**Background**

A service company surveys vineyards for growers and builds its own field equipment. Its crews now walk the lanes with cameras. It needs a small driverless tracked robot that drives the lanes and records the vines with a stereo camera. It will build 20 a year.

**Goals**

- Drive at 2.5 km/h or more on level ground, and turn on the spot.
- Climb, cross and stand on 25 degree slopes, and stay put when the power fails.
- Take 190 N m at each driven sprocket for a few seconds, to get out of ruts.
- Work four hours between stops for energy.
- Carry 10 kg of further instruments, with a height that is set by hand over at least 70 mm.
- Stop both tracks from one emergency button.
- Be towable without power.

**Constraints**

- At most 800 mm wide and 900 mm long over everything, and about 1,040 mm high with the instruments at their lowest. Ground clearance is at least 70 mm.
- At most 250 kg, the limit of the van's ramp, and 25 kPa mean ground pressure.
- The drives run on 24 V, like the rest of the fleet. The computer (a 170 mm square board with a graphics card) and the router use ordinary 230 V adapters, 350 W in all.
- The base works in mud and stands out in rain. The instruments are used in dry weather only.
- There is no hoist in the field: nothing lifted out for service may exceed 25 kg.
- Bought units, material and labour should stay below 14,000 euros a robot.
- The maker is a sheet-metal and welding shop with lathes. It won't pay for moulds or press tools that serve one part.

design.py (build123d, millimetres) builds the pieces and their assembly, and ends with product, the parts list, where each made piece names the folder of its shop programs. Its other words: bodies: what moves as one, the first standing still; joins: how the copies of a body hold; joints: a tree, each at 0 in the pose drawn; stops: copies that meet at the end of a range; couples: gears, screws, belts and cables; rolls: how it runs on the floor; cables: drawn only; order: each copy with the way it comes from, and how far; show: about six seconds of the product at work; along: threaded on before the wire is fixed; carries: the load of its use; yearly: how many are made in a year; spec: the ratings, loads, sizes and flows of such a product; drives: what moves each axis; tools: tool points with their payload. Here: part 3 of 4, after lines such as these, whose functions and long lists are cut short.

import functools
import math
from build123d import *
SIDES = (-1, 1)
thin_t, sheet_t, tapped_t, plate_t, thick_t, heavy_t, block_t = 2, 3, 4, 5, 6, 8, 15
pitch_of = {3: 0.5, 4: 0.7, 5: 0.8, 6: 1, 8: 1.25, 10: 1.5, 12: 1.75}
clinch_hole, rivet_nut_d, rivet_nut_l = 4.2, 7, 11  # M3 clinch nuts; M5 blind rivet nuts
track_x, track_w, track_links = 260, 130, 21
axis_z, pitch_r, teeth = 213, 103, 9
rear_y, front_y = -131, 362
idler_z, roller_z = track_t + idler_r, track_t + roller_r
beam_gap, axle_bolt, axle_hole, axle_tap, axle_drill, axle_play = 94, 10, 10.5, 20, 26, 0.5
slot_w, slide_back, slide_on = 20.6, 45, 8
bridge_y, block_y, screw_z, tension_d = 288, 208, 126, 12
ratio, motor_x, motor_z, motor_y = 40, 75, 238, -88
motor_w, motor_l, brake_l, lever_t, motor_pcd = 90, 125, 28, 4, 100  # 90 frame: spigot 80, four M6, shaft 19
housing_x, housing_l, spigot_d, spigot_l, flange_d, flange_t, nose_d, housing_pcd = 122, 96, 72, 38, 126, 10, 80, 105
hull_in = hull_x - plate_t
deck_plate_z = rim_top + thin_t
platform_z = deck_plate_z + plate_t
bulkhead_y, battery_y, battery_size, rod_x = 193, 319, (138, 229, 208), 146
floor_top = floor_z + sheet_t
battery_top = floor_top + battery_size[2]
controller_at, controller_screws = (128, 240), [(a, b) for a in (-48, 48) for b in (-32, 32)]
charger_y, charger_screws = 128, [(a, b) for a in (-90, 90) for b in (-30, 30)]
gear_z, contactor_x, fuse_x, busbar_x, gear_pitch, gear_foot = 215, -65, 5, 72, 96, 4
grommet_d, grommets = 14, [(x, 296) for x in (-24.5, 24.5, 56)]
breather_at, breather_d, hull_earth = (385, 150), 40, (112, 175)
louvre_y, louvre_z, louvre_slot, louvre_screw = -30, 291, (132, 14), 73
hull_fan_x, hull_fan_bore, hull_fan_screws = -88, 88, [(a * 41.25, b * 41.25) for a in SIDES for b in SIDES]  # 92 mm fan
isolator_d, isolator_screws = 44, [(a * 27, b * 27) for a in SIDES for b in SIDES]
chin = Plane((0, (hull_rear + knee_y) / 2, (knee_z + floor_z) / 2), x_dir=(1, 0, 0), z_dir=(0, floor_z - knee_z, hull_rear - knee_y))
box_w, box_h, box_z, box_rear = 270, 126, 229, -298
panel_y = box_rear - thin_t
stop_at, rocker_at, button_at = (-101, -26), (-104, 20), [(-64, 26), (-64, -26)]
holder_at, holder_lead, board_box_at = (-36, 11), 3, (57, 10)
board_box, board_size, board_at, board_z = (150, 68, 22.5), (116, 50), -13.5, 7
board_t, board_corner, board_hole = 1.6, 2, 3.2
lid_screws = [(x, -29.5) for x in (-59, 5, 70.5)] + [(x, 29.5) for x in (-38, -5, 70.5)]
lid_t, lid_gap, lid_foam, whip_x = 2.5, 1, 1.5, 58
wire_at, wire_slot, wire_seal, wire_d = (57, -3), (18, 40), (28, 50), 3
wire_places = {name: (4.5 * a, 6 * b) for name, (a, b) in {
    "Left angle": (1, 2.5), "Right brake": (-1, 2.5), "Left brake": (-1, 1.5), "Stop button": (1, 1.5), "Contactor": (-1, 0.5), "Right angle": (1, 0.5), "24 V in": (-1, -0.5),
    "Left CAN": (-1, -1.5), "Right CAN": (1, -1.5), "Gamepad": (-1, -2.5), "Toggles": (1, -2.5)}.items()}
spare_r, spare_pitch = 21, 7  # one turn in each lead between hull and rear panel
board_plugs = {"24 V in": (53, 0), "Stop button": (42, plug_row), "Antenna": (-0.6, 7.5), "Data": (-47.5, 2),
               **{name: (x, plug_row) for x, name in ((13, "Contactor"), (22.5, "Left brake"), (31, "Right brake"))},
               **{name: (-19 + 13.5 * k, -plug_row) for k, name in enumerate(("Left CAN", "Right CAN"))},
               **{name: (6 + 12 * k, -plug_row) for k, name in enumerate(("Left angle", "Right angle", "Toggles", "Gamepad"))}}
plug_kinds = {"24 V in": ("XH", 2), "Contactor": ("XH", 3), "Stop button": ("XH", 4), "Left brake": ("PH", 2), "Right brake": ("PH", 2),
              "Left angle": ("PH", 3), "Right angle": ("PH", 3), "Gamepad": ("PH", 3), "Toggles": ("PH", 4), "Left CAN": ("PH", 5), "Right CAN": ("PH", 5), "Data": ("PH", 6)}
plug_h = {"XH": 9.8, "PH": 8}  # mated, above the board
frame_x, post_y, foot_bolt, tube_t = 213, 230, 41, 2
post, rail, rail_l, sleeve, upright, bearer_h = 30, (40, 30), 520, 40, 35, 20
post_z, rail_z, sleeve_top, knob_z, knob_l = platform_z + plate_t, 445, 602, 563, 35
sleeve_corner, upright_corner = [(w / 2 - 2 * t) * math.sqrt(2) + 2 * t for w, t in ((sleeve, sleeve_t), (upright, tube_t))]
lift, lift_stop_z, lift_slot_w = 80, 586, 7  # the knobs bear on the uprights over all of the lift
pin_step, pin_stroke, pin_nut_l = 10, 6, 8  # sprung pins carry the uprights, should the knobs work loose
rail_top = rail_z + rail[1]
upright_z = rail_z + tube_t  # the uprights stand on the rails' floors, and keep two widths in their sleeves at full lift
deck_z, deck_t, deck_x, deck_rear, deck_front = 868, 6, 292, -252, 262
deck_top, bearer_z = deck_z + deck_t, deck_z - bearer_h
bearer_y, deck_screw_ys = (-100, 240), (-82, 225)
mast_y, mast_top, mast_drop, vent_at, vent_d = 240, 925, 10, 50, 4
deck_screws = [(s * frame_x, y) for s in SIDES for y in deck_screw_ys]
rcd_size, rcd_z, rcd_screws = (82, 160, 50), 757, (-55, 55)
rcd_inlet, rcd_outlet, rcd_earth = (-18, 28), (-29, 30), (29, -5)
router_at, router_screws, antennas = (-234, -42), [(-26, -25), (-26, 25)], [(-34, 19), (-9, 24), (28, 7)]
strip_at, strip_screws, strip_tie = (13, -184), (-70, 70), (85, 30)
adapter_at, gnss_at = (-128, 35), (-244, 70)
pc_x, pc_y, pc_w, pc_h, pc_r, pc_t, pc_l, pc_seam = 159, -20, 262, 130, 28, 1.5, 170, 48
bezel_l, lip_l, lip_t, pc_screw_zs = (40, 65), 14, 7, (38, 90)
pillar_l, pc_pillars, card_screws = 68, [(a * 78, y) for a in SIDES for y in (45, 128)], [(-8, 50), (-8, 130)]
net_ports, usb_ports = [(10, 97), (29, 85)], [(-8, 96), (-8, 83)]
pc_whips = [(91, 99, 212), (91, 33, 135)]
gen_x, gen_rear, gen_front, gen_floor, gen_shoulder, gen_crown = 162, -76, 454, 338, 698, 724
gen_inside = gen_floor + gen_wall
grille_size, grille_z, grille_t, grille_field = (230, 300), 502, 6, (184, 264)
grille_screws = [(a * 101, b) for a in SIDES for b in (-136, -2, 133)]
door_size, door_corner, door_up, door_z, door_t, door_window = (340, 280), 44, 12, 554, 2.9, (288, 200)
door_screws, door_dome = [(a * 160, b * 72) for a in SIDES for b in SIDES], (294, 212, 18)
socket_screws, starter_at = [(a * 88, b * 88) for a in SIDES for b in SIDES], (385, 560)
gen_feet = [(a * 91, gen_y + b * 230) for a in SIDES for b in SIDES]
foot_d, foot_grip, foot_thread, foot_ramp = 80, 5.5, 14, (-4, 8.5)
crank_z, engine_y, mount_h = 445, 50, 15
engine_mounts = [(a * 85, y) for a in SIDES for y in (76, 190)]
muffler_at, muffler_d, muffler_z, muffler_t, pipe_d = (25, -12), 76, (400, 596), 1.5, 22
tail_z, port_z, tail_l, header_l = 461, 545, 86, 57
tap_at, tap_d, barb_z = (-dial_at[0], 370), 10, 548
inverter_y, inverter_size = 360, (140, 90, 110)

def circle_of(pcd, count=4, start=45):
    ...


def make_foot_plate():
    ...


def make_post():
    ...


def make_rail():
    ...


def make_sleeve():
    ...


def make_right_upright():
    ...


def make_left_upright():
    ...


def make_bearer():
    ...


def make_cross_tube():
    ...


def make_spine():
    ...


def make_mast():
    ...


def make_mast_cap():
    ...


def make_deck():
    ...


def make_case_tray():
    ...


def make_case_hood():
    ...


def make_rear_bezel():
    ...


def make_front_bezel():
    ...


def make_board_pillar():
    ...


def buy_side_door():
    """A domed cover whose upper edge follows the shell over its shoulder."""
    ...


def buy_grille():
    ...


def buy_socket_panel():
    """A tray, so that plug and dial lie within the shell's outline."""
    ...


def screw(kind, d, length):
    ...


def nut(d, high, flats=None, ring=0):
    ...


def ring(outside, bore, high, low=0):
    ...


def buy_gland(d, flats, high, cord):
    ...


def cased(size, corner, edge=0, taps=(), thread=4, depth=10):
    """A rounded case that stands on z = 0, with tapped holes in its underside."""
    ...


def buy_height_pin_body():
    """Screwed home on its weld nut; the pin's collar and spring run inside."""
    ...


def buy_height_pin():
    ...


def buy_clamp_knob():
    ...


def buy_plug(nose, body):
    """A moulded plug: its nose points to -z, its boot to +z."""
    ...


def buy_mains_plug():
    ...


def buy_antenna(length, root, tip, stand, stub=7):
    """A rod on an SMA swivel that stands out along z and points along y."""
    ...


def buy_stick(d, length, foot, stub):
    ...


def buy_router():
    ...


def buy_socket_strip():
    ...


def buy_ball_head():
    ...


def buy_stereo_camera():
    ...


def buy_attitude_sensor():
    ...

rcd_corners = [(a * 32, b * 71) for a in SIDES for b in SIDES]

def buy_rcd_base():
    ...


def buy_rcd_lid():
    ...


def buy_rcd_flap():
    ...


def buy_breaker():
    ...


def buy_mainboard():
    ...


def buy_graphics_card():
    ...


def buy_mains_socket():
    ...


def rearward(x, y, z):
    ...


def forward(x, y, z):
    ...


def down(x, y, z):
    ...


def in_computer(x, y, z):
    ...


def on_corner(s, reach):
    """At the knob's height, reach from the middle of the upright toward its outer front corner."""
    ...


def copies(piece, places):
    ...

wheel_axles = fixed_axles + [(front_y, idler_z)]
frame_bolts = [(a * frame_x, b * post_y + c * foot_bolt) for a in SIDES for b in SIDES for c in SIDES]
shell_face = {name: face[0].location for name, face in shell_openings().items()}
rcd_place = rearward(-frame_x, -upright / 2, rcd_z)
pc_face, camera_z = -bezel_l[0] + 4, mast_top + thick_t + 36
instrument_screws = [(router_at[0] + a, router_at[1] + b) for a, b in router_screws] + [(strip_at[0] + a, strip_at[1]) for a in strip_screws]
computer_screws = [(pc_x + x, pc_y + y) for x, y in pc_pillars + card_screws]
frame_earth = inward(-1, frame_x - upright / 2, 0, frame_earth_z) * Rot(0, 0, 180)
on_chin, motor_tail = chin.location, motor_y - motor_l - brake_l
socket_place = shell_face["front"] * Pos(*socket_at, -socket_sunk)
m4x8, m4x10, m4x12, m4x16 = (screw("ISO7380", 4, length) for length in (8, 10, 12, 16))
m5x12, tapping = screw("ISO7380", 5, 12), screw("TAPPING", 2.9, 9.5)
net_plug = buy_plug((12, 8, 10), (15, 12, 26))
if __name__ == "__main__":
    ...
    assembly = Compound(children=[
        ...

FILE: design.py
        rearward(muffler_at[0], gen_rear + 6, tail_z) * ring(44, pipe_d, thin_t),  # Tail shield-1
        shell_face["rear"] * buy_grille(),  # Grille-1
        *copies(m4x10, [shell_face["rear"] * Pos(a, b, grille_t - 2) for a, b in grille_screws]),  # Grille screw
        *copies(buy_side_door(), [shell_face["left"], shell_face["right"]]),  # Side door
        *copies(m4x8, [shell_face[side] * Pos(a, b, door_t) for side in ("left", "right") for a, b in door_screws]),  # Door screw
        shell_face["front"] * buy_socket_panel(),  # Socket panel-1
        *copies(m4x8, [shell_face["front"] * Pos(a, b, thin_t) for a, b in socket_screws]),  # Socket panel screw
        socket_place * buy_mains_socket(),  # Mains socket-1
        *copies(buy_mains_plug(), [socket_place * Pos(0, 0, 4) * Rot(0, 0, 180), *[Pos(strip_at[0] + x, strip_at[1], deck_top + 38) * Rot(0, 0, turn) for x, turn in ((24, -40), (-21, 0))]]),  # Mains plug

        *copies(make_foot_plate(), [Pos(a * frame_x, b * post_y, platform_z) for a in SIDES for b in SIDES]),  # Foot plate
        *copies(make_post(), [Pos(a * frame_x, b * post_y, post_z) for a in SIDES for b in SIDES]),  # Post
        *copies(make_rail(), [forward(s * frame_x, -rail_l / 2, rail_z + rail[1] / 2) for s in SIDES]),  # Rail
        *copies(make_sleeve(), [Pos(s * frame_x, 0, rail_top) * Rot(0, 0, 45 - 45 * s) for s in SIDES]),  # Sleeve
        *copies(nut(8, 6.5, 14), [on_corner(s, sleeve_corner).location for s in SIDES]),  # Knob nut
        *copies(buy_clamp_knob(), [on_corner(s, upright_corner + knob_l).location for s in SIDES]),  # Clamp knob
        *copies(nut(6, 5), [forward(s * frame_x, sleeve / 2, lift_stop_z) for s in SIDES]),  # Lift stop nut
        *copies(screw("ISO4762", 6, 12), [forward(s * frame_x, sleeve / 2 + 5, lift_stop_z) for s in SIDES]),  # Lift stop screw
        *copies(nut(10, pin_nut_l, 17), [rearward(s * frame_x, -sleeve / 2, lift_stop_z) for s in SIDES]),  # Height pin nut
        *copies(buy_height_pin_body(), [rearward(s * frame_x, -sleeve / 2, lift_stop_z) for s in SIDES]),  # Height pin body
        *copies(buy_height_pin(), [rearward(s * frame_x, -sleeve / 2, lift_stop_z) for s in SIDES]),  # Height pin
        *copies(ring(24, 8.4, 2), [Pos(x, y, post_z) for x, y in frame_bolts]),  # Frame washer
        *copies(screw("ISO4017", 8, 25), [Pos(x, y, post_z + 2) for x, y in frame_bolts]),  # Frame bolt
        *copies(nut(8, 6.8, ring=2.4), [down(x, y, deck_plate_z) for x, y in frame_bolts]),  # Frame nut
        Pos(-frame_x, 0, upright_z) * make_left_upright(),  # Left upright-1
        Pos(frame_x, 0, upright_z) * make_right_upright(),  # Right upright-1
        *copies(make_bearer(), [forward(s * frame_x, bearer_y[0], bearer_z + bearer_h / 2) for s in SIDES]),  # Bearer
        Plane((upright / 2 - frame_x, 0, bearer_z + bearer_h / 2), x_dir=(0, -1, 0), z_dir=(1, 0, 0)).location * make_cross_tube(),  # Cross tube-1
        forward(0, upright / 2, bearer_z + bearer_h / 2) * make_spine(),  # Spine-1
        Pos(0, mast_y, bearer_z - mast_drop) * make_mast(),  # Mast-1
        Pos(0, mast_y, mast_top) * make_mast_cap(),  # Mast cap-1
        Pos(0, 0, deck_z) * make_deck(),  # Deck-1
        *copies(screw("ISO10642", 5, 16), [Pos(x, y, deck_top - 0.1) for x, y in deck_screws]),  # Deck screw
        *copies(ring(rivet_nut_d, 5, 0, -rivet_nut_l), [*[Pos(x, y, deck_z) for x, y in deck_screws], *[rcd_place * Pos(0, a) for a in rcd_screws], frame_earth]),  # Rivet nut
        Pos(0, mast_y, mast_top + thick_t) * buy_ball_head(),  # Ball head-1
        Pos(0, mast_y, camera_z) * buy_stereo_camera(),  # Stereo camera-1
        Pos(0, mast_y, camera_z + 30) * buy_attitude_sensor(),  # Attitude sensor-1
        Pos(*gnss_at, deck_top) * buy_stick(27, 58, 30, 12),  # Satellite antenna-1
        Pos(*router_at, deck_top) * buy_router(),  # Router-1
        *copies(buy_antenna(168, 14, 7, 20), [rearward(router_at[0] + x, router_at[1] - 38, deck_top + 14) * Rot(0, 0, lean) for x, lean in antennas[:2]]),  # Long antenna
        rearward(router_at[0] + antennas[2][0], router_at[1] - 38, deck_top + 14) * Rot(0, 0, antennas[2][1]) * buy_antenna(128, 13, 9, 20),  # Short antenna-1
        Pos(*strip_at, deck_top) * buy_socket_strip(),  # Socket strip-1
        Pos(*adapter_at, deck_top) * cased((90, 180, 40), 8, 4),  # Power adapter-1
        *copies(ring(12, 4.3, 1), [down(x, y, deck_z) for x, y in computer_screws + instrument_screws]),  # Deck washer
        *copies(m4x16, [down(x, y, deck_z - 1) for x, y in instrument_screws]),  # Instrument screw
        rcd_place * buy_rcd_base(),  # Breaker box-1
        rcd_place * Pos(0, 0, 3) * buy_breaker(),  # Breaker-1
        *copies(buy_gland(16, 19, 25, 7), [rcd_place * rearward(rcd_inlet[0], -rcd_size[1] / 2, rcd_inlet[1]), rcd_place * down(*rcd_outlet, 0)]),  # Cable gland
        rcd_place * down(*rcd_earth, 0) * buy_gland(12, 15, 22, 3),  # Earth gland-1
        rcd_place * Pos(0, 0, rcd_size[2]) * buy_rcd_lid(),  # Breaker lid-1
        rcd_place * Pos(0, 0, rcd_size[2] + 20) * buy_rcd_flap(),  # Breaker flap-1
        *copies(ring(10, 5.3, 1), [rcd_place * Pos(0, a, 3) for a in rcd_screws]),  # Breaker box washer
        *copies(m5x12, [rcd_place * Pos(0, a, 4) for a in rcd_screws]),  # Breaker box screw
        *copies(screw("TAPPING", 2.9, 19), [rcd_place * Pos(a, b, rcd_size[2] + 8) for a, b in rcd_corners]),  # Breaker lid screw

        in_computer(0, 0, 0) * make_case_tray(),  # Case tray-1
        in_computer(0, 0, 0) * make_case_hood(),  # Case hood-1
        in_computer(0, 0, 0) * make_rear_bezel(),  # Rear bezel-1
        in_computer(0, pc_l, 0) * Rot(0, 0, 180) * make_front_bezel(),  # Front bezel-1
        *copies(tapping, [in_computer(s * pc_w / 2, y, z) * Rot(0, 90 * s, 0) for s in SIDES for y in (lip_l / 2, pc_l - lip_l / 2) for z in pc_screw_zs]),  # Case screw
        *copies(make_board_pillar(), [in_computer(x, y, pc_t) for x, y in pc_pillars]),  # Board pillar
        in_computer(0, 0, pc_t) * buy_graphics_card(),  # Graphics card-1
        *copies(m4x16, [down(x, y, deck_z - 1) for x, y in computer_screws]),  # Computer screw
        in_computer(0, 0, pc_t + pillar_l) * buy_mainboard(),  # Mainboard-1
        *copies(m4x8, [in_computer(x, y, pc_t + pillar_l + 1.6) for x, y in pc_pillars]),  # Mainboard screw
        *copies(buy_antenna(44, 9, 6, 14, 9), [in_computer(x, pc_face, z) * Rot(90, 0, 0) * Rot(0, 0, lean) for x, z, lean in pc_whips]),  # Computer antenna
        in_computer(net_ports[0][0], pc_face, net_ports[0][1]) * Rot(90, 0, 0) * net_plug,  # Router data plug-1
        in_computer(net_ports[1][0], pc_face, net_ports[1][1]) * Rot(90, 0, 0) * net_plug,  # Deck data plug-1
        *copies(buy_plug((12, 4.5, 10), (16, 9, 24)), [in_computer(x, pc_face, z) * Rot(90, 0, 0) for x, z in usb_ports]),  # USB plug
    ])


# ---------------------------------------------------------------- product

BROWN, BLACK, ZINC, ORANGE = "#6e3a22 paint", "black paint", "zinc steel", "#f0501e plastic"
S235, S355, C45, STAINLESS = "mild steel S235", "structural steel S355", "steel C45", "stainless steel 304"
FOAM = ("foam", "black rubber")
made = {
    "Hull floor": (S355, BROWN), "Hull side": (S355, BROWN), "Bulkhead": (S235, BROWN), "Reducer cradle": (S235, BROWN), "Hull rim": (S235, BROWN), "Ledge": (S355, BROWN),
    "Control box top": (S235, BROWN), "Control box bottom": (S235, BROWN), "Control box frame": (S235, BROWN), "Rear panel": (S235, BROWN),
    "Hull gasket": FOAM, "Platform": (S235, BROWN), "Battery frame": (S235, BROWN), "Battery clamp": (S235, ZINC),
    "Bearing housing": (C45, ZINC), "Drive shaft": ("alloy steel 42CrMo4", "blackened steel"), "Sprocket hub": (C45, ZINC), "Sprocket": (C45, BLACK),
    "Disc spacer": ("aluminium 6061-T6", "aluminium"), "Side disc": (S235, BLACK), "End washer": (C45, ZINC),
    "Inner beam plate": (S355, BROWN), "Outer beam plate": (S355, BROWN), "Idler": (C45, ZINC), "Roller": (C45, ZINC), "Axle": (C45, "blackened steel"),
    "Axle ring": (STAINLESS, "stainless steel"), "Front axle": (C45, "blackened steel"), "Axle sleeve": (STAINLESS, "stainless steel"),
    "Fork bridge": (S355, ZINC), "Fork leg": (S355, ZINC), "Screw block": (S355, ZINC), "Tension cover": (S235, BROWN),
    "Receiver holder": ("PA12", "#5fd03c plastic"), "Board box": ("PA12", "#3c3e44 plastic"), "Board lid": ("PA12", "black plastic"), "Control board": ("FR4", "green plastic"),
    "Generator base": (S235, BLACK), "Generator foot": ("PA12", ORANGE),
    "Foot plate": (S235, BROWN), "Post": (S235, BROWN), "Rail": (S235, BROWN), "Sleeve": (S235, BROWN), "Bearer": (S235, BROWN),
    "Left upright": (S235, BROWN), "Right upright": (S235, BROWN),
    "Cross tube": (S235, BROWN), "Spine": (S235, BROWN), "Mast": (S235, BROWN), "Mast cap": (S235, BROWN), "Deck": ("plywood", "maple"),
    "Case tray": ("aluminium 5052-H32", BLACK), "Case hood": ("aluminium 5052-H32", "#44464c paint"), "Rear bezel": ("PA12", "black plastic"), "Front bezel": ("PA12", "black plastic"),
    "Board pillar": ("aluminium 6061-T6", "aluminium"),
    "Hatch": (S235, BROWN), "Hatch gasket": FOAM, "Panel gasket": FOAM, "Battery pad": FOAM, "Rim strip": (STAINLESS, "stainless steel"), "Hatch strip": (STAINLESS, "stainless steel"),
    "Ear spacer": (STAINLESS, "stainless steel"), "Front foot": ("PA12", ORANGE), "Lead guide": (STAINLESS, "stainless steel"),
    "Idler ring": (STAINLESS, "stainless steel"), "Magnet holder": ("PA12", "black plastic"), "Lid gasket": FOAM, "Lead seal": FOAM, "Beam brace": (C45, ZINC),
}
standard = {
    "ISO7380 M4x8": ["Cover screw", "Sensor screw", "Switchgear screw", "Mainboard screw"], "ISO7380 M4x10": ["Louvre screw"], "ISO7380 M4x16": ["Instrument screw", "Computer screw"], "ISO7380 M4x25": ["Fan screw"],
    "ISO7380 M5x12": ["Breaker box screw", "Earth screw"], "ISO7380 M6x14": ["Platform screw"], "ISO7380 M6x20": ["Hatch screw"],
    "ISO4762 M3x16": ["Board screw"], "ISO4762 M6x12": ["Lift stop screw"], "ISO4762 M6x20": ["Motor screw"], "ISO4762 M6x30": ["Ear screw"], "ISO4762 M8x25": ["Housing screw"],
    "ISO4017 M8x25": ["Frame bolt"], "ISO4017 M10x25": ["End bolt"], "ISO4017 M10x35": ["Beam bolt"], "ISO4017 M12x25": ["Disc bolt"],
    "ISO4017 M12x55": ["Sprocket bolt"], "ISO4017 M12x110": ["Tension screw"], "ISO4035 M12": ["Thrust nut"], "ISO10642 M5x16": ["Deck screw"], "ISO10642 M6x20": ["Foot screw"],
    "TAPPING 2.9x9.5": ["Holder screw", "Lid screw", "Case screw"], "TAPPING 2.9x19": ["Breaker lid screw"], "ROD M6x220": ["Battery rod"],
    "ISO7040 M5": ["Earth nut"], "ISO7040 M6": ["Battery nut"], "ISO7040 M8": ["Frame nut"], "ISO7040 M10": ["Beam nut"],
    "ISO4035 M6x0.75": ["Antenna nut"],
    "ISO7089 M5": ["Breaker box washer"], "ISO7089 M6": ["Antenna washer"], "ISO7089 M10": ["Beam washer", "Beam bolt washer"],
    "CLINCH M3": ["Panel nut"],
}

def thread(d, start, end, pitch=None, male=False):
    return {"male": male, "d": d, "pitch": pitch or pitch_of[d], "from": list(start), "to": list(end)}


def taps(d, points, depth=10, z=0):
    return [thread(d, (x, y, z), (x, y, z + depth)) for x, y in points]


def axial(d, start, end, pitch=None, male=False):
    return [thread(d, (0, 0, start), (0, 0, end), pitch, male)]


def unit(name, finish, grams, material="ABS", threads=()):
    return {"bought": name, "finish": finish, "grams": grams, "material": material, **({"threads": list(threads)} if threads else {})}


def sealing_screw(d, length):
    return unit(f"self-sealing button-head screw M{d} x {length}", "stainless steel", round(d * d * (length + d) / 150, 1), STAINLESS, axial(d, 0, -length, male=True))


def reducer_taps(s):
    wall, up = hull_in - motor_x, motor_z - axis_z
    return ([thread(8, (s * wall, a, b), (s * (wall - 12), a, b)) for a, b in circle_of(housing_pcd)]
            + [thread(6, (a, motor_y, up + b), (a, motor_y + 10, up + b)) for a, b in circle_of(motor_pcd)])


REDUCER = "right-angle hypoid reducer 40:1, 130 N m rated, 260 N m peak, hollow shaft 25"
MOTOR = "brushless servo motor 24 V 1 kW 3000 rpm, 90 frame, with 4 N m 12 W hand-release spring brake, lever microswitch and 1024-pulse encoder"
GENERATOR = "suitcase inverter generator 230 V 1.6 kW, petrol, with recoil starter, spill collar, cylinder shroud and spark arrester"
WHEEL_BEARING = "ball bearing 6204-2RS C3, 20 x 47 x 14"
PLUNGER = "index plunger M10 x 1 with sprung 5 mm steel pin and pull knob"
RCD, RCD_LID = "enclosure IP65 with residual-current circuit breaker 230 V 10 A 30 mA", "enclosure lid IP65 with hinged window"
ALU, BRASS, DARK = "aluminium 6061-T6", "brass C360", "black plastic"
sma, bulkhead_sma = (axial(6, 0, -stub, 0.75, True) for stub in (7, 9))
rcd_entries = [thread(16, (rcd_inlet[0], -rcd_size[1] / 2, rcd_inlet[1]), (rcd_inlet[0], 8 - rcd_size[1] / 2, rcd_inlet[1]), 1.5), thread(16, (*rcd_outlet, 0), (*rcd_outlet, 8), 1.5), thread(12, (*rcd_earth, 0), (*rcd_earth, 8), 1.5)]
# The generator comes as one set of 20 kg, with all of these in place
generator = {
    "Generator shell": ("#bcdc1e plastic", 2700, "PP", taps(6, gen_feet, foot_thread, gen_floor)), "Side door": (ORANGE, 260, "PP"), "Grille": ("#1e1e20 plastic", 280, "PA6-GF30"), "Socket panel": (DARK, 200, "PP"),
    "Grille screw": (ZINC, 1.3, S235), "Door screw": (ZINC, 1.1, S235), "Socket panel screw": (ZINC, 1.1, S235), "Mains socket": ("#2850a0 plastic", 45, "PC"), "Starter grip": (DARK, 30, "PA6"),
    "Engine": ("aluminium", 8200, ALU), "Crankshaft": ("steel", 3000, C45), "Engine mount": ("black rubber", 20, "rubber NR"), "Inverter": ("aluminium", 1900, ALU),
    "Cooling fan": (DARK, 150, "PA6-GF30"), "Fan cowl": (DARK, 480, "PA6-GF30"), "Engine shroud": (DARK, 600, "PA6-GF30"),
    "Fuel tank": ("white plastic", 520, "HDPE"), "Filler neck": (DARK, 48, "HDPE"), "Fuel cap": (DARK, 40, "HDPE"), "Spill collar": ("black rubber", 35, "rubber NBR"), "Fuel tap": (DARK, 45, "acetal (POM)"),
    "Muffler can": (BLACK, 720, S235), "Header pipe": (BLACK, 170, S235), "Tail pipe": ("stainless steel", 85, STAINLESS), "Tail shield": ("stainless steel", 18, STAINLESS),
}
# A unit of several materials names the one that bears its load or carries its current
units = {
    **{name: unit("hexagon bolt ISO 4017 M10 x 20, 8.8, with thread lock patch DIN 267-27", ZINC, 23, "bolt steel 23MnB4", axial(axle_bolt, 0, -20, male=True))
       for name in ("Inner axle bolt", "Outer axle bolt", "Front axle bolt", "Brace bolt")},
    "Panel screw": sealing_screw(4, 8), "Charger screw": sealing_screw(4, 12), "Controller screw": sealing_screw(5, 12), "Isolator screw": sealing_screw(4, 12),
    "Panel stop": unit("spacer washer 4.3 x 8 x 2", "stainless steel", 0.6, STAINLESS), "Deck washer": unit("large washer ISO 7093 M4", ZINC, 0.8, S235),
    "Rivet nut": unit("blind rivet nut M5, flush head", ZINC, 1.6, S235, axial(5, 0, -rivet_nut_l)), "Earth lug": unit("toothed earthing ring terminal M5", "nickel", 1, BRASS),
    "Grommet": unit("membrane grommet 14 for a 3 mm wall and leads of 3 to 9", "black rubber", 1, "rubber NBR"),
    "Breather": unit("hooded breather M40 x 1.5 with filter", DARK, 22, "PA6", axial(breather_d, 0, -10, 1.5, True)),
    "Breather nut": unit("lock nut M40 x 1.5", DARK, 4, "PA6", axial(breather_d, 0, 5, 1.5)),
    "Louvre": unit("rain louvre 160 x 24 with insect screen", DARK, 18, "PA6", taps(4, [(s * louvre_screw, 0) for s in SIDES], 8.5)),
    "Hull fan": unit("fan 92 x 25, 24 V 10 W, IP68, with thermostat", DARK, 150, "PBT-GF30", taps(4, hull_fan_screws, 14)), "Fan hood": unit("louvred fan hood 92 with filter mat", DARK, 40, "PA6"),
    "Battery isolator": unit("battery isolator switch 48 V 275 A, IP66", "red plastic", 200, "PA6-GF30", taps(4, isolator_screws, 12)),
    "Track": unit(f"rubber track {track_w} x 72 x {track_links}, steel cords and cross-links", "#2a2b2e rubber", 6500, "rubber"),
    "Left reducer": unit(REDUCER, "#8c96a0 paint", 2900, ALU, reducer_taps(-1)), "Right reducer": unit(REDUCER, "#8c96a0 paint", 2900, ALU, reducer_taps(1)),
    "Reducer output": unit(REDUCER, "steel", 1300, C45), "Reducer input": unit(REDUCER, "steel", 200, C45),
    "Motor stator": unit(MOTOR, BLACK, 3000, S235), "Motor rotor": unit(MOTOR, "steel", 1200, C45), "Motor brake": unit(MOTOR, ZINC, 900, S235), "Brake lever": unit(MOTOR, "red paint", 65, S235), "Motor encoder": unit(MOTOR, DARK, 60),
    "Lever switch": unit(MOTOR, DARK, 3),
    "Wheel bearing outer ring": unit(WHEEL_BEARING, "steel", 70, "bearing steel 100Cr6"), "Wheel bearing inner ring": unit(WHEEL_BEARING, "steel", 36, "bearing steel 100Cr6"),
    "Wheel seal": unit("double-lip shaft seal 28 x 47 x 7, NBR", "black rubber", 12, "rubber NBR"),
    "Main bearing outer ring": unit("ball bearing 6206-2RS C3, 30 x 62 x 16", "steel", 140, "bearing steel 100Cr6"),
    "Main bearing inner ring": unit("ball bearing 6206-2RS C3, 30 x 62 x 16", "steel", 60, "bearing steel 100Cr6"),
    "Circlip": {**unit("circlip DIN 471 30 x 1.5", "blackened steel", 4, "spring steel"), "flexible": True},
    "Shaft seal": unit("double-lip shaft seal 38 x 62 x 7, NBR", "black rubber", 22, "rubber NBR"),
    "Key": unit("parallel key DIN 6885 A 8 x 7 x 50", "steel", 21, C45),
    "Axle shim": unit("shim washer DIN 988 20 x 28 x 1.5", "steel", 4, S235),
    "Frame washer": unit("large washer ISO 7093 M8", ZINC, 6, S235),
    "Knob nut": unit("weld nut DIN 929 M8", BROWN, 5, S235, axial(8, 0, 6.5)),
    "Lift stop nut": unit("weld nut DIN 929 M6", BROWN, 2.5, S235, axial(6, 0, 5)),
    "Height pin nut": unit("weld nut M10 x 1", BROWN, 11, S235, axial(10, 0, pin_nut_l, 1)),
    "Height pin body": unit(PLUNGER, ZINC, 16, S235, axial(10, 0.5, pin_nut_l, 1, True)), "Height pin": unit(PLUNGER, DARK, 9, C45),
    "Clamp knob": unit("knurled knob 38 with steel screw M8 x 35", DARK, 30, S235, axial(8, 0, -knob_l, male=True)),
    "Elbow gland": unit("elbow cable gland M16 x 1.5", DARK, 12, "PA6", axial(16, 0, -8, 1.5, True)),
    "Cable gland": unit("cable gland M16 x 1.5, IP68, with strain relief", "#d2d4d2 plastic", 7, "PA6", axial(16, 0, -8, 1.5, True)),
    "Earth gland": unit("cable gland M12 x 1.5, IP68, with strain relief", "#d2d4d2 plastic", 4, "PA6", axial(12, 0, -8, 1.5, True)),
    "Gland nut": unit("gland lock nut M16 x 1.5", "nickel", 4, BRASS, axial(16, 0, 3, 1.5)),
    "Sensor magnet": unit("disc magnet 10 x 3, N42, magnetised diametrically", "chrome", 1.8, "magnet NdFeB"),
    "Angle sensor": unit("touchless magnetic angle sensor 5 V, PWM output, IP67, for a gap of 1 to 4 and 1.5 offset", DARK, 40), "Sensor plug": unit("sensor plug, 4 poles, keyed", ORANGE, 8), "Flush sensor plug": unit("flush sensor plug, 4 poles, keyed", DARK, 2),
    "Battery": unit("sealed lead battery 12 V 55 Ah with carrying straps", "#303236 plastic", 17500),
    "Motor controller": unit("brushless motor controller 24 V 60 A, 120 A peak, CAN, with key and enable inputs", "#2850a0 paint", 450, ALU, taps(5, controller_screws)),
    "Charger": unit("battery charger 230 V to 24 V 15 A with temperature probe and earth terminal", "dark grey plastic", 1300, "PC", taps(4, charger_screws)),
    "Contactor": unit("sealed contactor 200 A, coil 24 V", DARK, 430), "Main fuse": unit("covered fuse box with a 125 A fuse and self-resetting breakers of 20 A and 5 A", "red plastic", 190),
    "Minus busbar": unit("busbar 250 A with cover", DARK, 160),
    "Stop button": unit("emergency stop button 22 mm, head 40, twist release", "#e02820 plastic", 35, threads=axial(22, 0, -12, 1, True)),
    "Stop contacts": unit("contact block, 2 NC, 24 V 6 A, with ring nut", DARK, 30, threads=axial(22, 0, 10, 1)),
    "Rocker switch": unit("rocker switch 24 V 16 A, snap-in 22 x 28", DARK, 14, "PA6"),
    "Toggle switch": unit("toggle switch 24 V 6 A, bush M12", "chrome", 18, BRASS, axial(12, 0, -10, 0.75, True)),
    "Toggle nut": unit("panel nut M12 x 0.75", "nickel", 1.4, BRASS, axial(12, 0, 3, 0.75)),
    "Gamepad receiver": unit("hand transmitter's receiver 2.4 GHz 5 V, one-wire serial output", "#12484a plastic", 5),
    "Radio antenna": unit("rod antenna 868 MHz, SMA bulkhead", "#202a78 plastic", 12, BRASS, bulkhead_sma),
    "Data gland": unit("black cable gland M12 x 1.5, IP68, with strain relief", DARK, 4, "PA6", axial(12, 0, -8, 1.5, True)),
    "Data gland nut": unit("gland lock nut M12 x 1.5", "nickel", 2, BRASS, axial(12, 0, 3, 1.5)), "Deck data plug": unit("RJ45 plug with boot", "#3c8ce0 plastic", 5),
    "Router data plug": unit("RJ45 plug with white boot", "white plastic", 5), "USB plug": unit("USB-A plug", DARK, 6),
    "Mains plug": unit("angled plug Schuko 230 V 16 A", DARK, 45, "PVC"),
    "Ball head": unit("mini ball head, M6 studs", BLACK, 90, ALU, axial(6, 0, -6, male=True) + axial(6, 36, 42, male=True)),
    "Stereo camera": unit("stereo camera 5 V USB, base 120", "#38383c paint", 170, ALU, axial(6, 0, 8)), "Attitude sensor": unit("attitude sensor 5 V USB", "#e83c34 plastic", 30),
    "Satellite antenna": unit("helical satellite antenna with RTK receiver 5 V", DARK, 40, threads=axial(6, 0, -12, 0.75, True)),
    "Router": unit("wireless router 19 V 7 W", "#303236 paint", 280, ALU, taps(4, router_screws, 12) + [thread(6, (x, -38, 14), (x, -30, 14), 0.75) for x, _ in antennas]),
    "Long antenna": unit("swivel antenna LTE, SMA", DARK, 22, BRASS, sma), "Short antenna": unit("swivel antenna WLAN, RP-SMA", DARK, 16, BRASS, sma),
    "Computer antenna": unit("stub antenna WLAN, RP-SMA bulkhead", DARK, 8, BRASS, bulkhead_sma),
    "Socket strip": unit("socket strip 230 V 16 A with switch", "white plastic", 240, "PC", taps(4, [(a, 0) for a in strip_screws], 12)),
    "Power adapter": unit("power adapter 230 V to 19 V 330 W", DARK, 1100, "PC"),
    "Breaker box": unit(RCD, "#d2d4d2 plastic", 130, "PC", rcd_entries), "Breaker": unit(RCD, "white plastic", 210, "PC"),
    "Breaker lid": unit(RCD_LID, "#d2d4d2 plastic", 60, "PC"), "Breaker flap": unit(RCD_LID, "clear", 15, "PC"),
    "Mainboard": unit("embedded mainboard 170 x 170, 19 V, with processor, cooler, memory and SSD", "#1c4028 plastic", 900, "FR4"),
    "Graphics card": unit("graphics card 160 W with fans, on a riser carrier", DARK, 700, threads=taps(4, card_screws, 11)),
}
pieces = {name: {"folder": name.lower().replace(" ", "_"), "material": material, "finish": finish} for name, (material, finish) in made.items()}
pieces |= {name: {"bought": size} for size, names in standard.items() for name in names} | units | {name: unit(GENERATOR, *part) for name, part in generator.items()}
pieces["Fork bridge"]["threads"] = taps(tension_d, [(0, screw_z - idler_z)], block_t)
pieces["Battery frame"]["threads"] = taps(6, [(s * rod_x, 0) for s in SIDES], heavy_t)


def run(name, count, first=1):
    return [f"{name}-{k}" for k in range(first, first + count)]


def ones(*names):
    return [f"{name}-1" for name in names]


def put(names, way=None, travel=None, **more):
    names = [names] if isinstance(names, str) else names
    return {"put": names, **({"from": list(way), "travel": travel} if way else {}), **more}


def group(name, steps, way=None, travel=None, **more):
    return [{"group": name, "steps": steps}, put("@" + name, way, travel, **more)]


UP, DOWN, AFT, FORE, LEFT, RIGHT = (0, 0, 1), (0, 0, -1), (0, -1, 0), (0, 1, 0), (-1, 0, 0), (1, 0, 0)
bodies, joins, joints, couples, stops, drives = {"hull": []}, [], [], [], [], []
controller_steps, gear_steps, motor_steps, track_steps, frame_steps, knob_steps = [], [], [], [], [], []


def join(how, first, *others):
    joins.extend([first, other, how] for other in others)


def hinge(name, on, at, axis, body):
    bodies[name] = body
    joints.append({"name": name, "type": "hinge", "on": on, "moves": name, "at": list(at), "axis": list(axis)})


for i, (s, side) in enumerate(zip(SIDES, ("left", "right"))):
    def own(name, count=1):
        return run(name, count, i * count + 1)

    def the(name):
        return f"{name}-{i + 1}"

    OUT, IN, reducer, drive, slide = (s, 0, 0), (-s, 0, 0), f"{side.title()} reducer-1", f"{side} sprocket", f"{side} tension"
    main_in, main_out, keys, discs = own("Main bearing inner ring", 2), own("Main bearing outer ring", 2), own("Key", 2), own("Side disc", 2)
    sprocket_set = [the(n) for n in ("Sprocket hub", "Sprocket", "Disc spacer", "End washer", "End bolt", "Magnet holder", "Sensor magnet")] + discs + own("Disc bolt", 4) + own("Sprocket bolt", 4)
    hinge(drive, "hull", (s * track_x, 0, axis_z), LEFT, [the("Drive shaft"), the("Reducer output"), the("Circlip")] + keys + main_in + sprocket_set)
    hinge(f"{side} rotor", "hull", (s * motor_x, motor_y, motor_z), FORE, [the("Motor rotor"), the("Reducer input")])
    couples.append({"follows": f"{side} rotor", "drive": drive, "ratio": s * ratio, "between": [the("Reducer input"), the("Reducer output")], "unit": True})
    drives.append({"joint": drive, "by": [the("Motor stator"), the("Motor rotor")], "rated": 95, "peak": 190, "speed": 450, "brake": True})
    # Behind the rear panel; with both levers over, the robot can be pushed or towed without power
    hinge(f"{side} brake release", "hull", (s * motor_x, motor_tail, motor_z), (0, s, 0), [the("Brake lever")])
    joints[-1] |= {"range": [0, 40], "holds_by": [the("Brake lever"), the("Motor brake")]}
    join("press", the("Bearing housing"), *main_out, the("Shaft seal"))
    join("press", the("Drive shaft"), *main_in, *keys)
    join("snap", the("Circlip"), the("Drive shaft"))
    join("glue", the("Magnet holder"), the("End bolt"), the("Sensor magnet"))
    join("glue", the("Bearing housing"), the("Hull side"))  # liquid flange sealant; the four screws hold it
    join("weld", f"Ledge-{i + 1}", the("Hull side"))
    join("weld", f"Ledge-{i + 3}", the("Inner beam plate"))
    join("weld", the("Hull side"), *ones("Hull floor", "Bulkhead", "Hull rim"))
    join("weld", "Hull floor-1", *own("Reducer cradle", 2))
    join("weld", the("Fork bridge"), *own("Fork leg", 2))
    join("press", the("Front axle"), *own("Fork leg", 2))

    inner_rings, outer_rings = own("Wheel bearing inner ring", 10), own("Wheel bearing outer ring", 10)
    wheels = [own("Idler", 2)[0], *own("Roller", 3), own("Idler", 2)[1]]
    axles, spacers, seals = own("Axle", 4) + [the("Front axle")], own("Axle ring", 8) + own("Idler ring", 2), own("Wheel seal", 10)
    front_washers, front_bolts, near, far = run("End washer", 2, 3 + 2 * i), own("Front axle bolt", 2), 1 - i, i  # near lies toward the hull
    bodies[slide] = [the("Fork bridge"), the("Front axle"), the("Axle sleeve")] + own("Fork leg", 2) + own("Axle shim", 2) + inner_rings[8:] + spacers[8:] + front_washers + front_bolts
    joints.append({"name": slide, "type": "slide", "on": "hull", "moves": slide, "at": [s * track_x, front_y, idler_z], "axis": list(FORE), "range": [-slide_back, slide_on]})
    stops += [{"joint": slide, "at": -slide_back, "between": [the("Fork bridge"), the("Inner beam plate")]}, {"joint": slide, "at": slide_on, "between": [the("Front axle"), the("Inner beam plate")]}]
    # The screw carries a locking patch, and turns in its block between its head and two jammed nuts.
    hinge(f"{side} tension screw", "hull", (s * track_x, block_y, screw_z), FORE, [the("Tension screw")] + own("Thrust nut", 2))
    turns = 360 / pitch_of[tension_d]
    joints[-1]["range"] = [-slide_on * turns, slide_back * turns]
    couples.append({"follows": slide, "drive": f"{side} tension screw", "ratio": -1 / turns, "between": [the("Fork bridge"), the("Tension screw")]})
    beam = [put(the("Inner beam plate")), put(f"Ledge-{i + 3}", IN, 30), put(the("Lead guide"), OUT, 20), put(the("Beam brace"), OUT, 20), put(own("Brace bolt", 2)[near], IN, 30)]
    for k, (wheel, (y, z), label) in enumerate(zip(wheels, wheel_axles, ("rear idler", "roller 1", "roller 2", "roller 3", "front idler"))):
        name, pair = f"{side} {label}", slice(2 * k, 2 * k + 2)
        hinge(name, slide if k == 4 else "hull", (s * track_x, y, z), LEFT, [wheel] + outer_rings[pair] + seals[pair])
        couples.append({"follows": name, "drive": drive, "between": [wheel, discs[1]], "belt": the("Track")})  # the teeth drive the track, which lies on the discs
        join("press", wheel, *outer_rings[pair], *seals[pair])
        rings = [put(wheel), put([inner_rings[pair][near], outer_rings[pair][near]], IN, 40), put(axles[k] if k < 4 else the("Axle sleeve"), OUT, 100), put([inner_rings[pair][far], outer_rings[pair][far]], OUT, 40),
                 *[put(names[pair][j], way, 25) for names in (seals, spacers) for j, way in ((near, IN), (far, OUT))]]
        if k < 4:
            beam += group(name, rings, OUT, 30) + [put(own("Inner axle bolt", 4)[k], IN, 30)]
        else:
            fork = group(f"{side} fork", [put(the("Fork bridge")), put(own("Fork leg", 2), FORE, 30)], AFT, 110)
            adjuster = group(f"{side} adjuster", [put(the("Screw block")), put(the("Tension screw"), AFT, 120), *[put(n, FORE, 110) for n in own("Thrust nut", 2)]], AFT, 40)
            beam += group(name, [*rings, *fork, put(own("Axle shim", 2), FORE, 60), put(axles[k], OUT, 120), *adjuster], OUT, 110) + [put(front_washers[near], IN, 10), put(front_bolts[near], IN, 30)]

    gear_steps.append(put([reducer, the("Reducer output"), the("Reducer input")], UP, 200))
    # Motors go in, and come out, through the control box, with all else in place.
    motor_steps += [put([the(f"Motor {n}") for n in ("stator", "rotor", "brake", "encoder")] + [the("Brake lever"), the("Lever switch")], path=[[0, -45, 0], [-s * 10, 0, -4], [0, -220, 0]]),
                    put(own("Motor screw", 4), path=[[0, -168, 0], [-s * 8, 0, 0], [0, -60, 0]])]
    gear_steps += group(f"{side} cartridge", [
        put(the("Bearing housing")), put([main_in[1], main_out[1]], OUT, 40), put(the("Drive shaft"), OUT, 180), put([main_in[0], main_out[0]], IN, 140),
        put(the("Circlip"), IN, 120), put(the("Shaft seal"), OUT, 100), put(keys, UP, 20)], OUT, 130) + [put(own("Housing screw", 4), OUT, 40)]
    gear_steps += [put([the("Elbow gland"), the("Breather"), the("Louvre")], OUT, 20), put([the("Gland nut"), the("Breather nut")] + own("Louvre screw", 2), IN, 12)]
    controller_steps += [put(the("Motor controller"), path=[[-s * 6, 0, 0], [0, 0, 150]]), put(own("Controller screw", 4), OUT, 15)]
    track_steps += group(f"{side} beam", beam, OUT, 110) + [put(own("Beam bolt washer", 4), DOWN, 70), put(own("Beam bolt", 4), DOWN, 70), *[put(own(n, 4), path=[[0, 0, 20], [s * 12, 0, 0], [0, 0, 170]]) for n in ("Beam washer", "Beam nut")]]
    track_steps += group(f"{side} sprocket set", [
        put(the("Sprocket hub")), put(discs[0], IN, 30), put(own("Disc bolt", 4), IN, 35), put(the("Sprocket"), OUT, 60), put(the("Disc spacer"), OUT, 50),
        put(discs[1], OUT, 30), put(own("Sprocket bolt", 4), OUT, 65)], OUT, 100)
    track_steps += [put(the("End washer"), OUT, 20), put(the("End bolt"), OUT, 35), put(the("Magnet holder"), OUT, 15), put(the("Sensor magnet"), OUT, 10),
                    put(the("Outer beam plate"), OUT, 20), put([*own("Outer axle bolt", 4), own("Brace bolt", 2)[far]], OUT, 30), put(front_washers[far], OUT, 10), put(front_bolts[far], OUT, 30),
                    put(the("Angle sensor"), OUT, 20), put(own("Sensor screw", 2), OUT, 15),
                    put(the("Track"), in_place="wound"),  # endless: levered on sideways with the front idler drawn back
                    put(the("Tension cover"), OUT, 20), put(own("Cover screw", 2), OUT, 15)]

    for foot, leg in zip(own("Foot plate", 2), own("Post", 2)):
        join("weld", leg, foot, the("Rail"))
    join("weld", the("Sleeve"), the("Rail"), the("Knob nut"), the("Lift stop nut"), the("Height pin nut"))
    join("weld", the("Bearer"), f"{side.title()} upright-1", "Cross tube-1")
    corner = on_corner(s, upright_corner)
    frame_steps += group(f"{side} frame", [put(the("Rail")), put(own("Post", 2), DOWN, 20), put(own("Foot plate", 2), DOWN, 20), put(the("Sleeve"), UP, 20), put(the("Knob nut"), corner.z_dir, 20), put(the("Lift stop nut"), FORE, 10), put(the("Height pin nut"), AFT, 10)], UP, 30)
    frame_steps += [put(own("Frame washer", 4), UP, 20), put(own("Frame bolt", 4), UP, 40), put(own("Frame nut", 4), DOWN, 22)]
    bodies[f"{side} knob"] = [the("Clamp knob")]
    joints.append({"name": f"{side} knob", "type": "screw", "on": "hull", "moves": f"{side} knob", "at": list(corner.origin), "axis": list(corner.z_dir), "pitch": pitch_of[8], "range": [0, 3240], "comes_out": True})
    height_pin, pin_pair = f"{side} height pin", [the("Height pin"), the("Height pin body")]
    bodies[height_pin] = [the("Height pin")]
    joints.append({"name": height_pin, "type": "slide", "on": "hull", "moves": height_pin, "at": [s * frame_x, -sleeve / 2, lift_stop_z], "axis": list(AFT), "range": [0, pin_stroke], "holds_by": pin_pair})
    stops += [{"joint": height_pin, "at": end, "between": pin_pair} for end in (0, pin_stroke)]
    knob_steps += [put(the("Clamp knob"), corner.z_dir, 30), put(the("Lift stop screw"), FORE, 20), put(pin_pair, AFT, 45)]

# Steel welds are MAG fillets.
join("weld", "Hull floor-1", *ones("Bulkhead", "Battery frame", "Hull rim", "Control box top", "Control box bottom"))
join("weld", "Control box top-1", *ones("Control box bottom", "Control box frame"))
join("weld", "Control box bottom-1", "Control box frame-1")
join("weld", "Spine-1", *ones("Cross tube", "Mast"))
join("weld", "Mast-1", "Mast cap-1")
join("weld", "Bulkhead-1", "Hull rim-1")
join("press", "Rear panel-1", *run("Panel nut", 4))
for tube, nuts in (("Bearer-1", run("Rivet nut", 2)), ("Bearer-2", run("Rivet nut", 2, 3)), ("Left upright-1", run("Rivet nut", 3, 5))):
    join("crimp", tube, *nuts)  # set with a rivet-nut tool, which bulges them behind the wall
join("snap", "Rocker switch-1", "Rear panel-1")
# Plugs hold by latches and spring contacts
join("press", "Mainboard-1", *ones("Router data plug", "Deck data plug"), *run("USB plug", 2))
for plug, socket in (("Sensor plug-1", "Angle sensor-1"), ("Flush sensor plug-1", "Angle sensor-2"),
                     ("Mains plug-1", "Mains socket-1"), ("Mains plug-2", "Socket strip-1"), ("Mains plug-3", "Socket strip-1")):
    join("press", plug, socket)
join("glue", "Gamepad receiver-1", "Receiver holder-1")  # silicone, which also seals its lead's hole
for gasket, seat in (("Hull gasket-1", "Hull rim-1"), ("Hatch gasket-1", "Platform-1"), ("Panel gasket-1", "Control box frame-1"), ("Lid gasket-1", "Board box-1"), ("Lead seal-1", "Rear panel-1"),
                     *[(pad, "Battery frame-1") for pad in run("Battery pad", 3)]):
    join("glue", gasket, seat)  # self-adhesive
join("glue", "Power adapter-1", "Deck-1")  # foam tape
join("glue", "Attitude sensor-1", "Stereo camera-1")  # foam tape
# Machine screws in tapped holes of running gear, drive line and generator feet go in with thread locker, which is not listed as a join

hinge("engine", "hull", (0, engine_y, crank_z), FORE, ones("Crankshaft", "Cooling fan"))
drives.append({"joint": "engine", "by": ones("Engine", "Crankshaft"), "rated": 6, "peak": 7, "speed": 18000})

hull_steps = [put("Hull floor-1"), put("Hull side-1", LEFT, 20), put("Hull side-2", RIGHT, 20), put("Bulkhead-1", UP, 240), put("Battery frame-1", UP, 240), put(run("Reducer cradle", 4), UP, 240),
              put("Hull rim-1", UP, 20), put("Ledge-1", LEFT, 20), put("Ledge-2", RIGHT, 20),
              put("Control box top-1", AFT, 20), put("Control box bottom-1", AFT, 20), put("Control box frame-1", AFT, 20)]
hull_steps += [put("Elbow gland-3", UP, 40), put("Gland nut-3", path=[[0, 0, -30], [0, -110, 0]]), put("Louvre-3", FORE, 20), put(run("Louvre screw", 2, 5), AFT, 15), put(run("Grommet", 3), AFT, 10),
               put("Hull fan-1", path=[[0, 0, 6], list(chin.y_dir * 24), [0, 0, 240]]), put("Battery isolator-1", path=[list(chin.z_dir * -30), [0, 0, 240]]),
               put(["Fan hood-1"] + run("Isolator screw", 4), chin.z_dir, 15), put(run("Fan screw", 4), chin.z_dir, 30)]
platform_steps = [put(["Hull gasket-1"] + run("Rim strip", 2), UP, 20), put("Platform-1", UP, 40), put(run("Platform screw", 4), UP, 20)]
# All of these go in, and come out, through the hatchways.
battery_steps = [put("Charger-1", UP, 250), put(run("Charger screw", 4), DOWN, 20), put("Earth screw-1", path=[[0, 25, 0], [0, 0, 170]]), *[put(name, path=[[0, -14, 0], [0, 0, 170]]) for name in ones("Earth lug", "Earth nut")],
                 put(ones("Contactor", "Main fuse", "Minus busbar"), path=[[0, -10, 0], [0, 0, 170]]), put(run("Switchgear screw", 6), path=[[0, -60, 0], [0, 0, 170]]),
                 put(run("Battery pad", 3), UP, 250), put("Battery-1", UP, 250), put("Battery-2", UP, 250), put(run("Battery rod", 2), UP, 250), put("Battery clamp-1", UP, 40), put(run("Battery nut", 2), UP, 30),
                 put(["Hatch gasket-1"] + run("Hatch strip", 2), UP, 20), put("Hatch-1", UP, 20), put(run("Hatch screw", 2), UP, 25)]
panel_steps = [put("Panel gasket-1", AFT, 10), put(run("Panel stop", 4), AFT, 10)] + group("panel", [
    put("Rear panel-1"), put(run("Panel nut", 4), FORE, 10), put(ones("Stop button", "Rocker switch") + run("Toggle switch", 2), AFT, 30), put(["Stop contacts-1"] + run("Toggle nut", 2), FORE, 30),
    put("Receiver holder-1", AFT, 20), put(run("Holder screw", 2), FORE, 15), put("Gamepad receiver-1", UP, 25), put("Lead seal-1", AFT, 10), put("Board box-1", AFT, 20),
    put("Data gland-1", UP, 15), put("Data gland nut-1", path=[[0, 0, -8], [0, -30, 0]]), put("Control board-1", AFT, 30), put(run("Board screw", 4), AFT, 30)], AFT, 60)
panel_steps += [put(run("Panel screw", 4), AFT, 15), put("Radio antenna-1", UP, 15), *[put(n, path=[[0, 0, -8], [0, -30, 0]]) for n in ones("Antenna washer", "Antenna nut")],
                put("Lid gasket-1", AFT, 10), put("Board lid-1", AFT, 15), put(run("Lid screw", len(lid_screws)), AFT, 15), put("Sensor plug-1", LEFT, 15), put("Flush sensor plug-1", RIGHT, 15)]
generator_copies = {"Side door": 2, "Engine mount": len(engine_mounts), "Grille screw": len(grille_screws), "Door screw": 2 * len(door_screws), "Socket panel screw": len(socket_screws)}
generator_steps = [put([copy for name in generator for copy in run(name, generator_copies.get(name, 1))]), put("Generator base-1", DOWN, 15),
                   put(run("Generator foot", 2) + run("Front foot", 2), DOWN, 15), put(run("Foot screw", 4), DOWN, 25)]
# The generator slides in from the front, under the deck, with its rear feet on the hatch.
top_steps = [put(run("Ear spacer", 4), UP, 10), *group("generator", generator_steps, path=[[0, 0, 8], [0, 560, 0]]), put(run("Ear screw", 4), UP, 35), put("Mains plug-1", FORE, 45)]
deck_steps = [
    put("Cross tube-1"), put("Bearer-1", LEFT, 20), put("Bearer-2", RIGHT, 20), put(ones("Left upright", "Right upright"), DOWN, 20), put("Spine-1", FORE, 20), put("Mast-1", FORE, 20), put("Mast cap-1", UP, 10),
    put(run("Rivet nut", 4), UP, 15), put(run("Rivet nut", 2, 5), AFT, 15), put("Rivet nut-7", RIGHT, 15), put("Earth lug-2", RIGHT, 10), put("Earth screw-2", RIGHT, 15),
    put("Deck-1", UP, 80), put(run("Deck screw", 4), UP, 25),
    put("Case tray-1", UP, 20), put(run("Board pillar", 4) + ["Graphics card-1"], UP, 60), put(run("Deck washer", 10), DOWN, 10), put(run("Computer screw", 6), DOWN, 25),
    put("Mainboard-1", UP, 20), put(run("Mainboard screw", 4), UP, 15),
    *group("bezel", [put("Rear bezel-1"), put(run("Computer antenna", 2), AFT, 15), put(run("Antenna washer", 2, 2), FORE, 50), put(run("Antenna nut", 2, 2), FORE, 50)], AFT, 60), put("Front bezel-1", path=[[0, 18, 0], [25, 0, 0], [0, 0, 140]]),
    put("Case hood-1", UP, 90), put(run("Case screw", 4), LEFT, 15), put(run("Case screw", 4, 5), RIGHT, 15), put(ones("Router data plug", "Deck data plug") + run("USB plug", 2), AFT, 20),
    put(ones("Router", "Socket strip", "Power adapter"), UP, 20), put(run("Instrument screw", 4), DOWN, 25), put(run("Long antenna", 2) + ["Short antenna-1"], AFT, 15), put("Mains plug-2", UP, 25), put("Mains plug-3", UP, 25),
    put("Satellite antenna-1", UP, 20), put("Antenna washer-4", DOWN, 15), put("Antenna nut-4", DOWN, 15), put("Ball head-1", UP, 15), put("Stereo camera-1", UP, 15), put("Attitude sensor-1", UP, 15),
    *group("breaker box", [put(ones("Breaker box", "Breaker")), put("Cable gland-1", DOWN, 15), put(["Cable gland-2", "Earth gland-1"], FORE, 15)], AFT, 50),
    put(run("Breaker box washer", 2), AFT, 70), put(run("Breaker box screw", 2), AFT, 70), put(ones("Breaker lid", "Breaker flap"), AFT, 40), put(run("Breaker lid screw", 4), AFT, 30)]


def members(steps):
    return [name for step in steps for name in (members(step["steps"]) if "group" in step else step["put"]) if name[0] != "@"]


bodies["deck"] = members(deck_steps)
joints.append({"name": "deck lift", "type": "slide", "on": "hull", "moves": "deck", "at": [frame_x, 0, knob_z], "axis": list(UP), "range": [0, lift],
               "after": {"left knob": 540, "right knob": 540, "left height pin": pin_stroke, "right height pin": pin_stroke}, "holds_by": ["Clamp knob-1", "Left upright-1"]})
stops += [{"joint": "deck lift", "at": 0, "between": ["Left upright-1", "Rail-1"]}, {"joint": "deck lift", "at": lift, "between": ["Left upright-1", "Lift stop screw-1"]}]
order = [*hull_steps, *gear_steps, *controller_steps, *track_steps, *platform_steps, *battery_steps, *motor_steps, *panel_steps, *frame_steps, *group("deck", deck_steps, UP, 170), *knob_steps, *top_steps]


def lead(d, colour, deck=(), hull=()):
    """A cable through points on the deck and then on the hull."""
    way = [("deck", Vector(p)) for p in deck] + [("hull", Vector(p)) for p in hull]
    heading = lambda k: ((way[min(k + 1, len(way) - 1)][1] - way[k][1]).normalized() if k < len(way) - 1 else Vector()) + ((way[k][1] - way[k - 1][1]).normalized() if k else Vector())
    return {"d": d, "finish": colour if colour == "steel" else f"{colour} rubber", "through": [[body, [round(v, 1) for v in p], [round(v, 3) for v in heading(k).normalized()]] for k, (body, p) in enumerate(way)]}


def coil(centre, first, second, turns, drift):
    """Spare cable in loops: two half axes, and the shift from one loop to the next."""
    return [tuple(Vector(centre) + Vector(first) * math.cos(k * math.pi / 3) + Vector(second) * math.sin(k * math.pi / 3) + Vector(drift) * (k / 6)) for k in range(int(6 * turns) + 1)]


def spare(centre, start=UP, way=LEFT):
    """A service loop in the control box: the rear panel hangs below the box on its leads, clear of brake levers and motors."""
    return coil(centre, Vector(start) * spare_r, Vector(way) * spare_r, 1, Vector(FORE) * spare_pitch)


def tie(d, colour, centre, first, second, on="hull"):
    """A cable tie or hose clip: one turn about its centre."""
    loop = [tuple(Vector(centre) + Vector(first) * a + Vector(second) * b) for a, b in ((1, 0), (0.9, 0.9), (0, 1), (-0.9, 0.9), (-1, 0), (-0.9, -0.9), (0, -1), (0.9, -0.9), (1, -0.1))]
    return lead(d, colour, **{on: loop})


# Supply rails
#   230 V, 7 A: the generator's socket, through the 10 A residual-current breaker to the socket strip, which feeds the
#     power adapter (1.5 A) and the charger (2 A). Three-core cords of 1.5 mm2, 7 mm. The generator's output floats;
#     neutral is tied to earth in the breaker box, and deck frame and hull each have an earth screw of their own.
#   24 V, 100 A rated and 200 A peak for seconds: two batteries in series, through the time-lag 125 A fuse and the contactor
#     to both motor controllers, and back over the minus busbar and the isolator. 25 mm2 (9 mm), and 16 mm2 (7 mm) to each controller.
#   24 V, 15 A (0.27 C): the charger, through the 20 A breaker to the batteries. 6 mm2, 5 mm. Its temperature probe is stuck on a battery.
#   24 V, 2.5 A: from the 5 A breaker to the hull fan, and through the rocker switch to the controllers' key inputs and
#     the control board, which makes 5 V. Each 5 V lead that leaves the board has a self-resetting fuse of 100 mA.
#   19 V, 17 A: the power adapter, to mainboard and router. 12 V: the mainboard, to the graphics card.
#   5 V USB: the mainboard, to camera, attitude sensor and satellite receiver.
# Drives, brakes and sensors
#   Each motor (50 A, 100 A peak): its controller, three 10 mm2 leads of 6 mm. Its encoder: the same controller, 4 mm lead.
#   Stop button, first contact: feeds both brakes (0.5 A) and the contactor's coil (0.3 A), which have low-side switches
#     on the control board. Second contact: the enable input of each controller, in series with the lever switch of its motor,
#     so that no motor runs while its brake is lifted by hand. A further core of these 4 mm leads feeds the key input.
#   The contactor's lead has a third core to its load side. Over it the board charges the controllers through 100 ohm
#     before it closes the contactor, and sees a welded contact after a stop.
#   Controllers: CAN from the control board, 4 mm, with a TVS array at each socket.
#   Angle sensors: the control board, grey 6 mm leads. Toggles and receiver: its inputs.
#   Control board and router: Ethernet from the mainboard, blue and white. The control board carries its own line transformer.
post_top, mains_z, pc_back = battery_top + 8, deck_top + 46, pc_y + pc_face
inverter_top, barb_x, EARTH = gen_inside + inverter_size[2], tap_at[0] - 22, "#9cc81e"
stop_x, stop_z, rocker_x, rocker_z = stop_at[0] + 15, box_z + stop_at[1], rocker_at[0], box_z + rocker_at[1]
coil_at, coil_axes, coil_drift = Vector(-66, -200, 918), (Vector(34, 44, 16), Vector(-44, 34, 6)), Vector(-3, -6, 4)


def on_board(x, y, high):
    return board_box_at[0] + board_at + x, panel_y - board_z - board_t - high, box_z + board_box_at[1] + y


def seal_hole(name):
    return wire_at[0] - board_at + wire_places[name][0], wire_at[1] + wire_places[name][1]


def core(name, k, *onward):
    """In the board box a lead is stripped to its 1.4 mm cores, which turn between plug and lid; two of each are drawn"""
    plug, hole = Vector(board_plugs[name]), Vector(seal_hole(name))
    way = (hole - plug).normalized()
    stations = [(plug, plug_h[plug_kinds[name][0]]), (plug + way * 1.2, 12.3), (plug + way * 4.2, 13.4), (plug + way * 7, 13.4), (hole - way * 8, 12.6), (hole - way * 4, 12), (hole, 7), (hole, -8), (hole, -20)]
    return lead(1.4, "red" if k > 0 else "black", hull=[*[on_board(at.X, at.Y + 0.75 * k, high) for at, high in stations], *onward])


def from_seal(name, *onward, across=True):
    """A lead from where its jacket starts behind the panel; across: it turns toward the middle of the control box."""
    x, y = seal_hole(name)
    depth = -32 if wire_places[name][0] < 0 else -41
    return [on_board(x, y, -20), *([on_board(x - 3, y, depth + 4), on_board(x - 18, y, depth)] if across else []), *onward]


def on_isolator(s):
    return tuple(chin.from_local_coords((s * 14, 0, -sheet_t - 52)))


def through_grommet(k):
    return [(grommets[k][0], bulkhead_y + dy, grommets[k][1]) for dy in (14, -8)]


def into_computer(x):
    """Through the bezel's window and up to the mainboard."""
    return [(pc_x + x, pc_back + dy, deck_top + z) for dy, z in ((0, 54), (10, 59), (18, pc_t + pillar_l))]


fan_leads = [tuple(chin.from_local_coords((hull_fan_x + 46, -30, z))) for z in (-24, -10)]
cables = [
    lead(9, "black", hull=[(-24.5, 414, post_top), (-12, 410, post_top + 7), (12, 410, post_top + 7), (24.5, 414, post_top)]),
    lead(9, "red", hull=[(-24.5, 224, post_top), *through_grommet(0), (-20, 166, 290), (-6, 156, 266), (fuse_x, 159, gear_z + 22)]),
    lead(9, "red", hull=[(fuse_x, 159, gear_z - 22), (-8, 128, 192), (-48, 116, 192), (contactor_x, 139, gear_z - 22)]),
    lead(9, "black", hull=[(24.5, 224, post_top), *through_grommet(1), (14, 136, 295), (0, 94, 266), (0, 76, 204), (8, 40, 176), (14, -36, 176), on_isolator(1)]),
    lead(9, "black", hull=[on_isolator(-1), (-14, -36, 176), (-14, 30, 164), (4, 80, 160), (50, 118, 170), (busbar_x, 153, gear_z - 22)]),
    lead(7, "red", hull=[(contactor_x, 139, gear_z + 22), (-74, 126, 252), (-96, 142, 266), (-122, 152, 268)]),
    lead(7, "red", hull=[(contactor_x, 139, gear_z + 22), (-44, 116, 246), (50, 124, 256), (96, 144, 266), (122, 152, 268)]),
    lead(7, "black", hull=[(busbar_x, 153, gear_z + 22), (78, 148, 256), (96, 168, 276), (122, 176, 268)]),
    lead(7, "black", hull=[(busbar_x, 153, gear_z + 22), (50, 142, 264), (-30, 144, 278), (-96, 170, 278), (-122, 176, 268)]),
    lead(5, "red", hull=[(-30, 130, floor_top + 55), (-26, 140, 166), (fuse_x - 22, 159, gear_z - 22)]),
    lead(5, "black", hull=[(76, 128, floor_top + 55), (78, 136, 168), (busbar_x, 153, gear_z - 22)]),
    lead(3, "grey", hull=[(80, 238, battery_top), (62, 226, battery_top + 4), *through_grommet(2), (64, 178, 288), (100, 182, 256), (104, 170, 200), (84, 162, floor_top + 55)]),
    lead(3, "red", hull=[fan_leads[0], (-38, -54, 124), (-36, -20, 120), (-28, 50, 140), (-10, 100, 148), (20, 140, 166), (fuse_x + 22, 159, gear_z - 22)]),
    lead(3, "black", hull=[fan_leads[1], (-38, -60, 112), (-36, -20, 111), (-24, 50, 136), (-2, 96, 144), (52, 140, 160), (busbar_x, 153, gear_z - 22)]),
    lead(4, "red", hull=[(fuse_x + 22, 159, gear_z - 22), (26, 134, 204), (18, 104, 246), (14, 50, 280), (12, -150, 278), (10, -220, 268), (-9, -244, 267), *spare((-51, -268, 242), way=RIGHT)[::-1], (-94, -268, 262), (rocker_x, box_rear + 20, rocker_z + 8)]),
    *[core(name, k) for name in wire_places if name != "24 V in" for k in SIDES],
    core("24 V in", 1, (106, -281, 234), (90, -277, 234), (20, -277, 232), (-80, -272, 238), (rocker_x + 4, box_rear + 20, rocker_z - 8)),
    core("24 V in", -1, (106, -281, 232), (90, -277, 232), *spare((63, -278, 205)), (14, -246, 204), (10, -200, 200), (12, 0, 198), (30, 104, 190), (busbar_x, 153, gear_z - 22)),
    lead(4, "yellow", hull=from_seal("Stop button", (30, -268, 246), (-24, -268, 226), (-60, -268, 214), (stop_x, -268, stop_z + 7))),
    lead(3, "red", hull=[(rocker_x - 4, box_rear + 20, rocker_z - 8), (-108, -268, 234), (-106, -267, stop_z + 14)]),
    lead(4, "blue", hull=from_seal("Contactor", (74, -269, 239), *spare((14, -256, 212)), (1, -240, 230), (-11, -200, 200), (-12, 0, 198), (-30, 104, 206), (contactor_x, 149, gear_z))),
    lead(1.4, "blue", hull=[(contactor_x, 149, gear_z), (contactor_x, 138, gear_z + 8), (contactor_x, 139, gear_z + 22)]),
    *[lead(3, "grey", hull=from_seal("Toggles", (40, -270, 206), (-6, -282, box_z + b / 2 - 8), (a + 16, -274, box_z + b), (a, box_rear + 18, box_z + b))) for a, b in button_at],
    lead(3, "black", hull=from_seal("Gamepad", (30, -284, 224), (holder_at[0] + 12, -286, box_z + holder_at[1] + holder_lead), *[(holder_at[0], y, box_z + holder_at[1] + holder_lead) for y in (box_rear + 3, panel_y - 6)])),
    # the data lead's cores, between its gland and their plug
    *[lead(1.4, colour, hull=[on_board(board_plugs["Data"][0] + k, board_plugs["Data"][1] + y, high) for y, high in ((0, 8), (1.2, 12.3), (4.2, 13.4), (7, 13.2), (13, 8), (18, 4.6), (21, 4.4))])
      for colour, k in (("#3c8ce0", 0.75), ("white", -0.75))],
    lead(1.4, "grey", hull=[on_board(*board_plugs["Antenna"], 2), on_board(0.5, 10, 7), on_board(10, 13, 9), on_board(54, 14, 8), on_board(68, 18, 6), on_board(whip_x - board_at, board_box[1] / 2 - 9, 4.4)]),
]
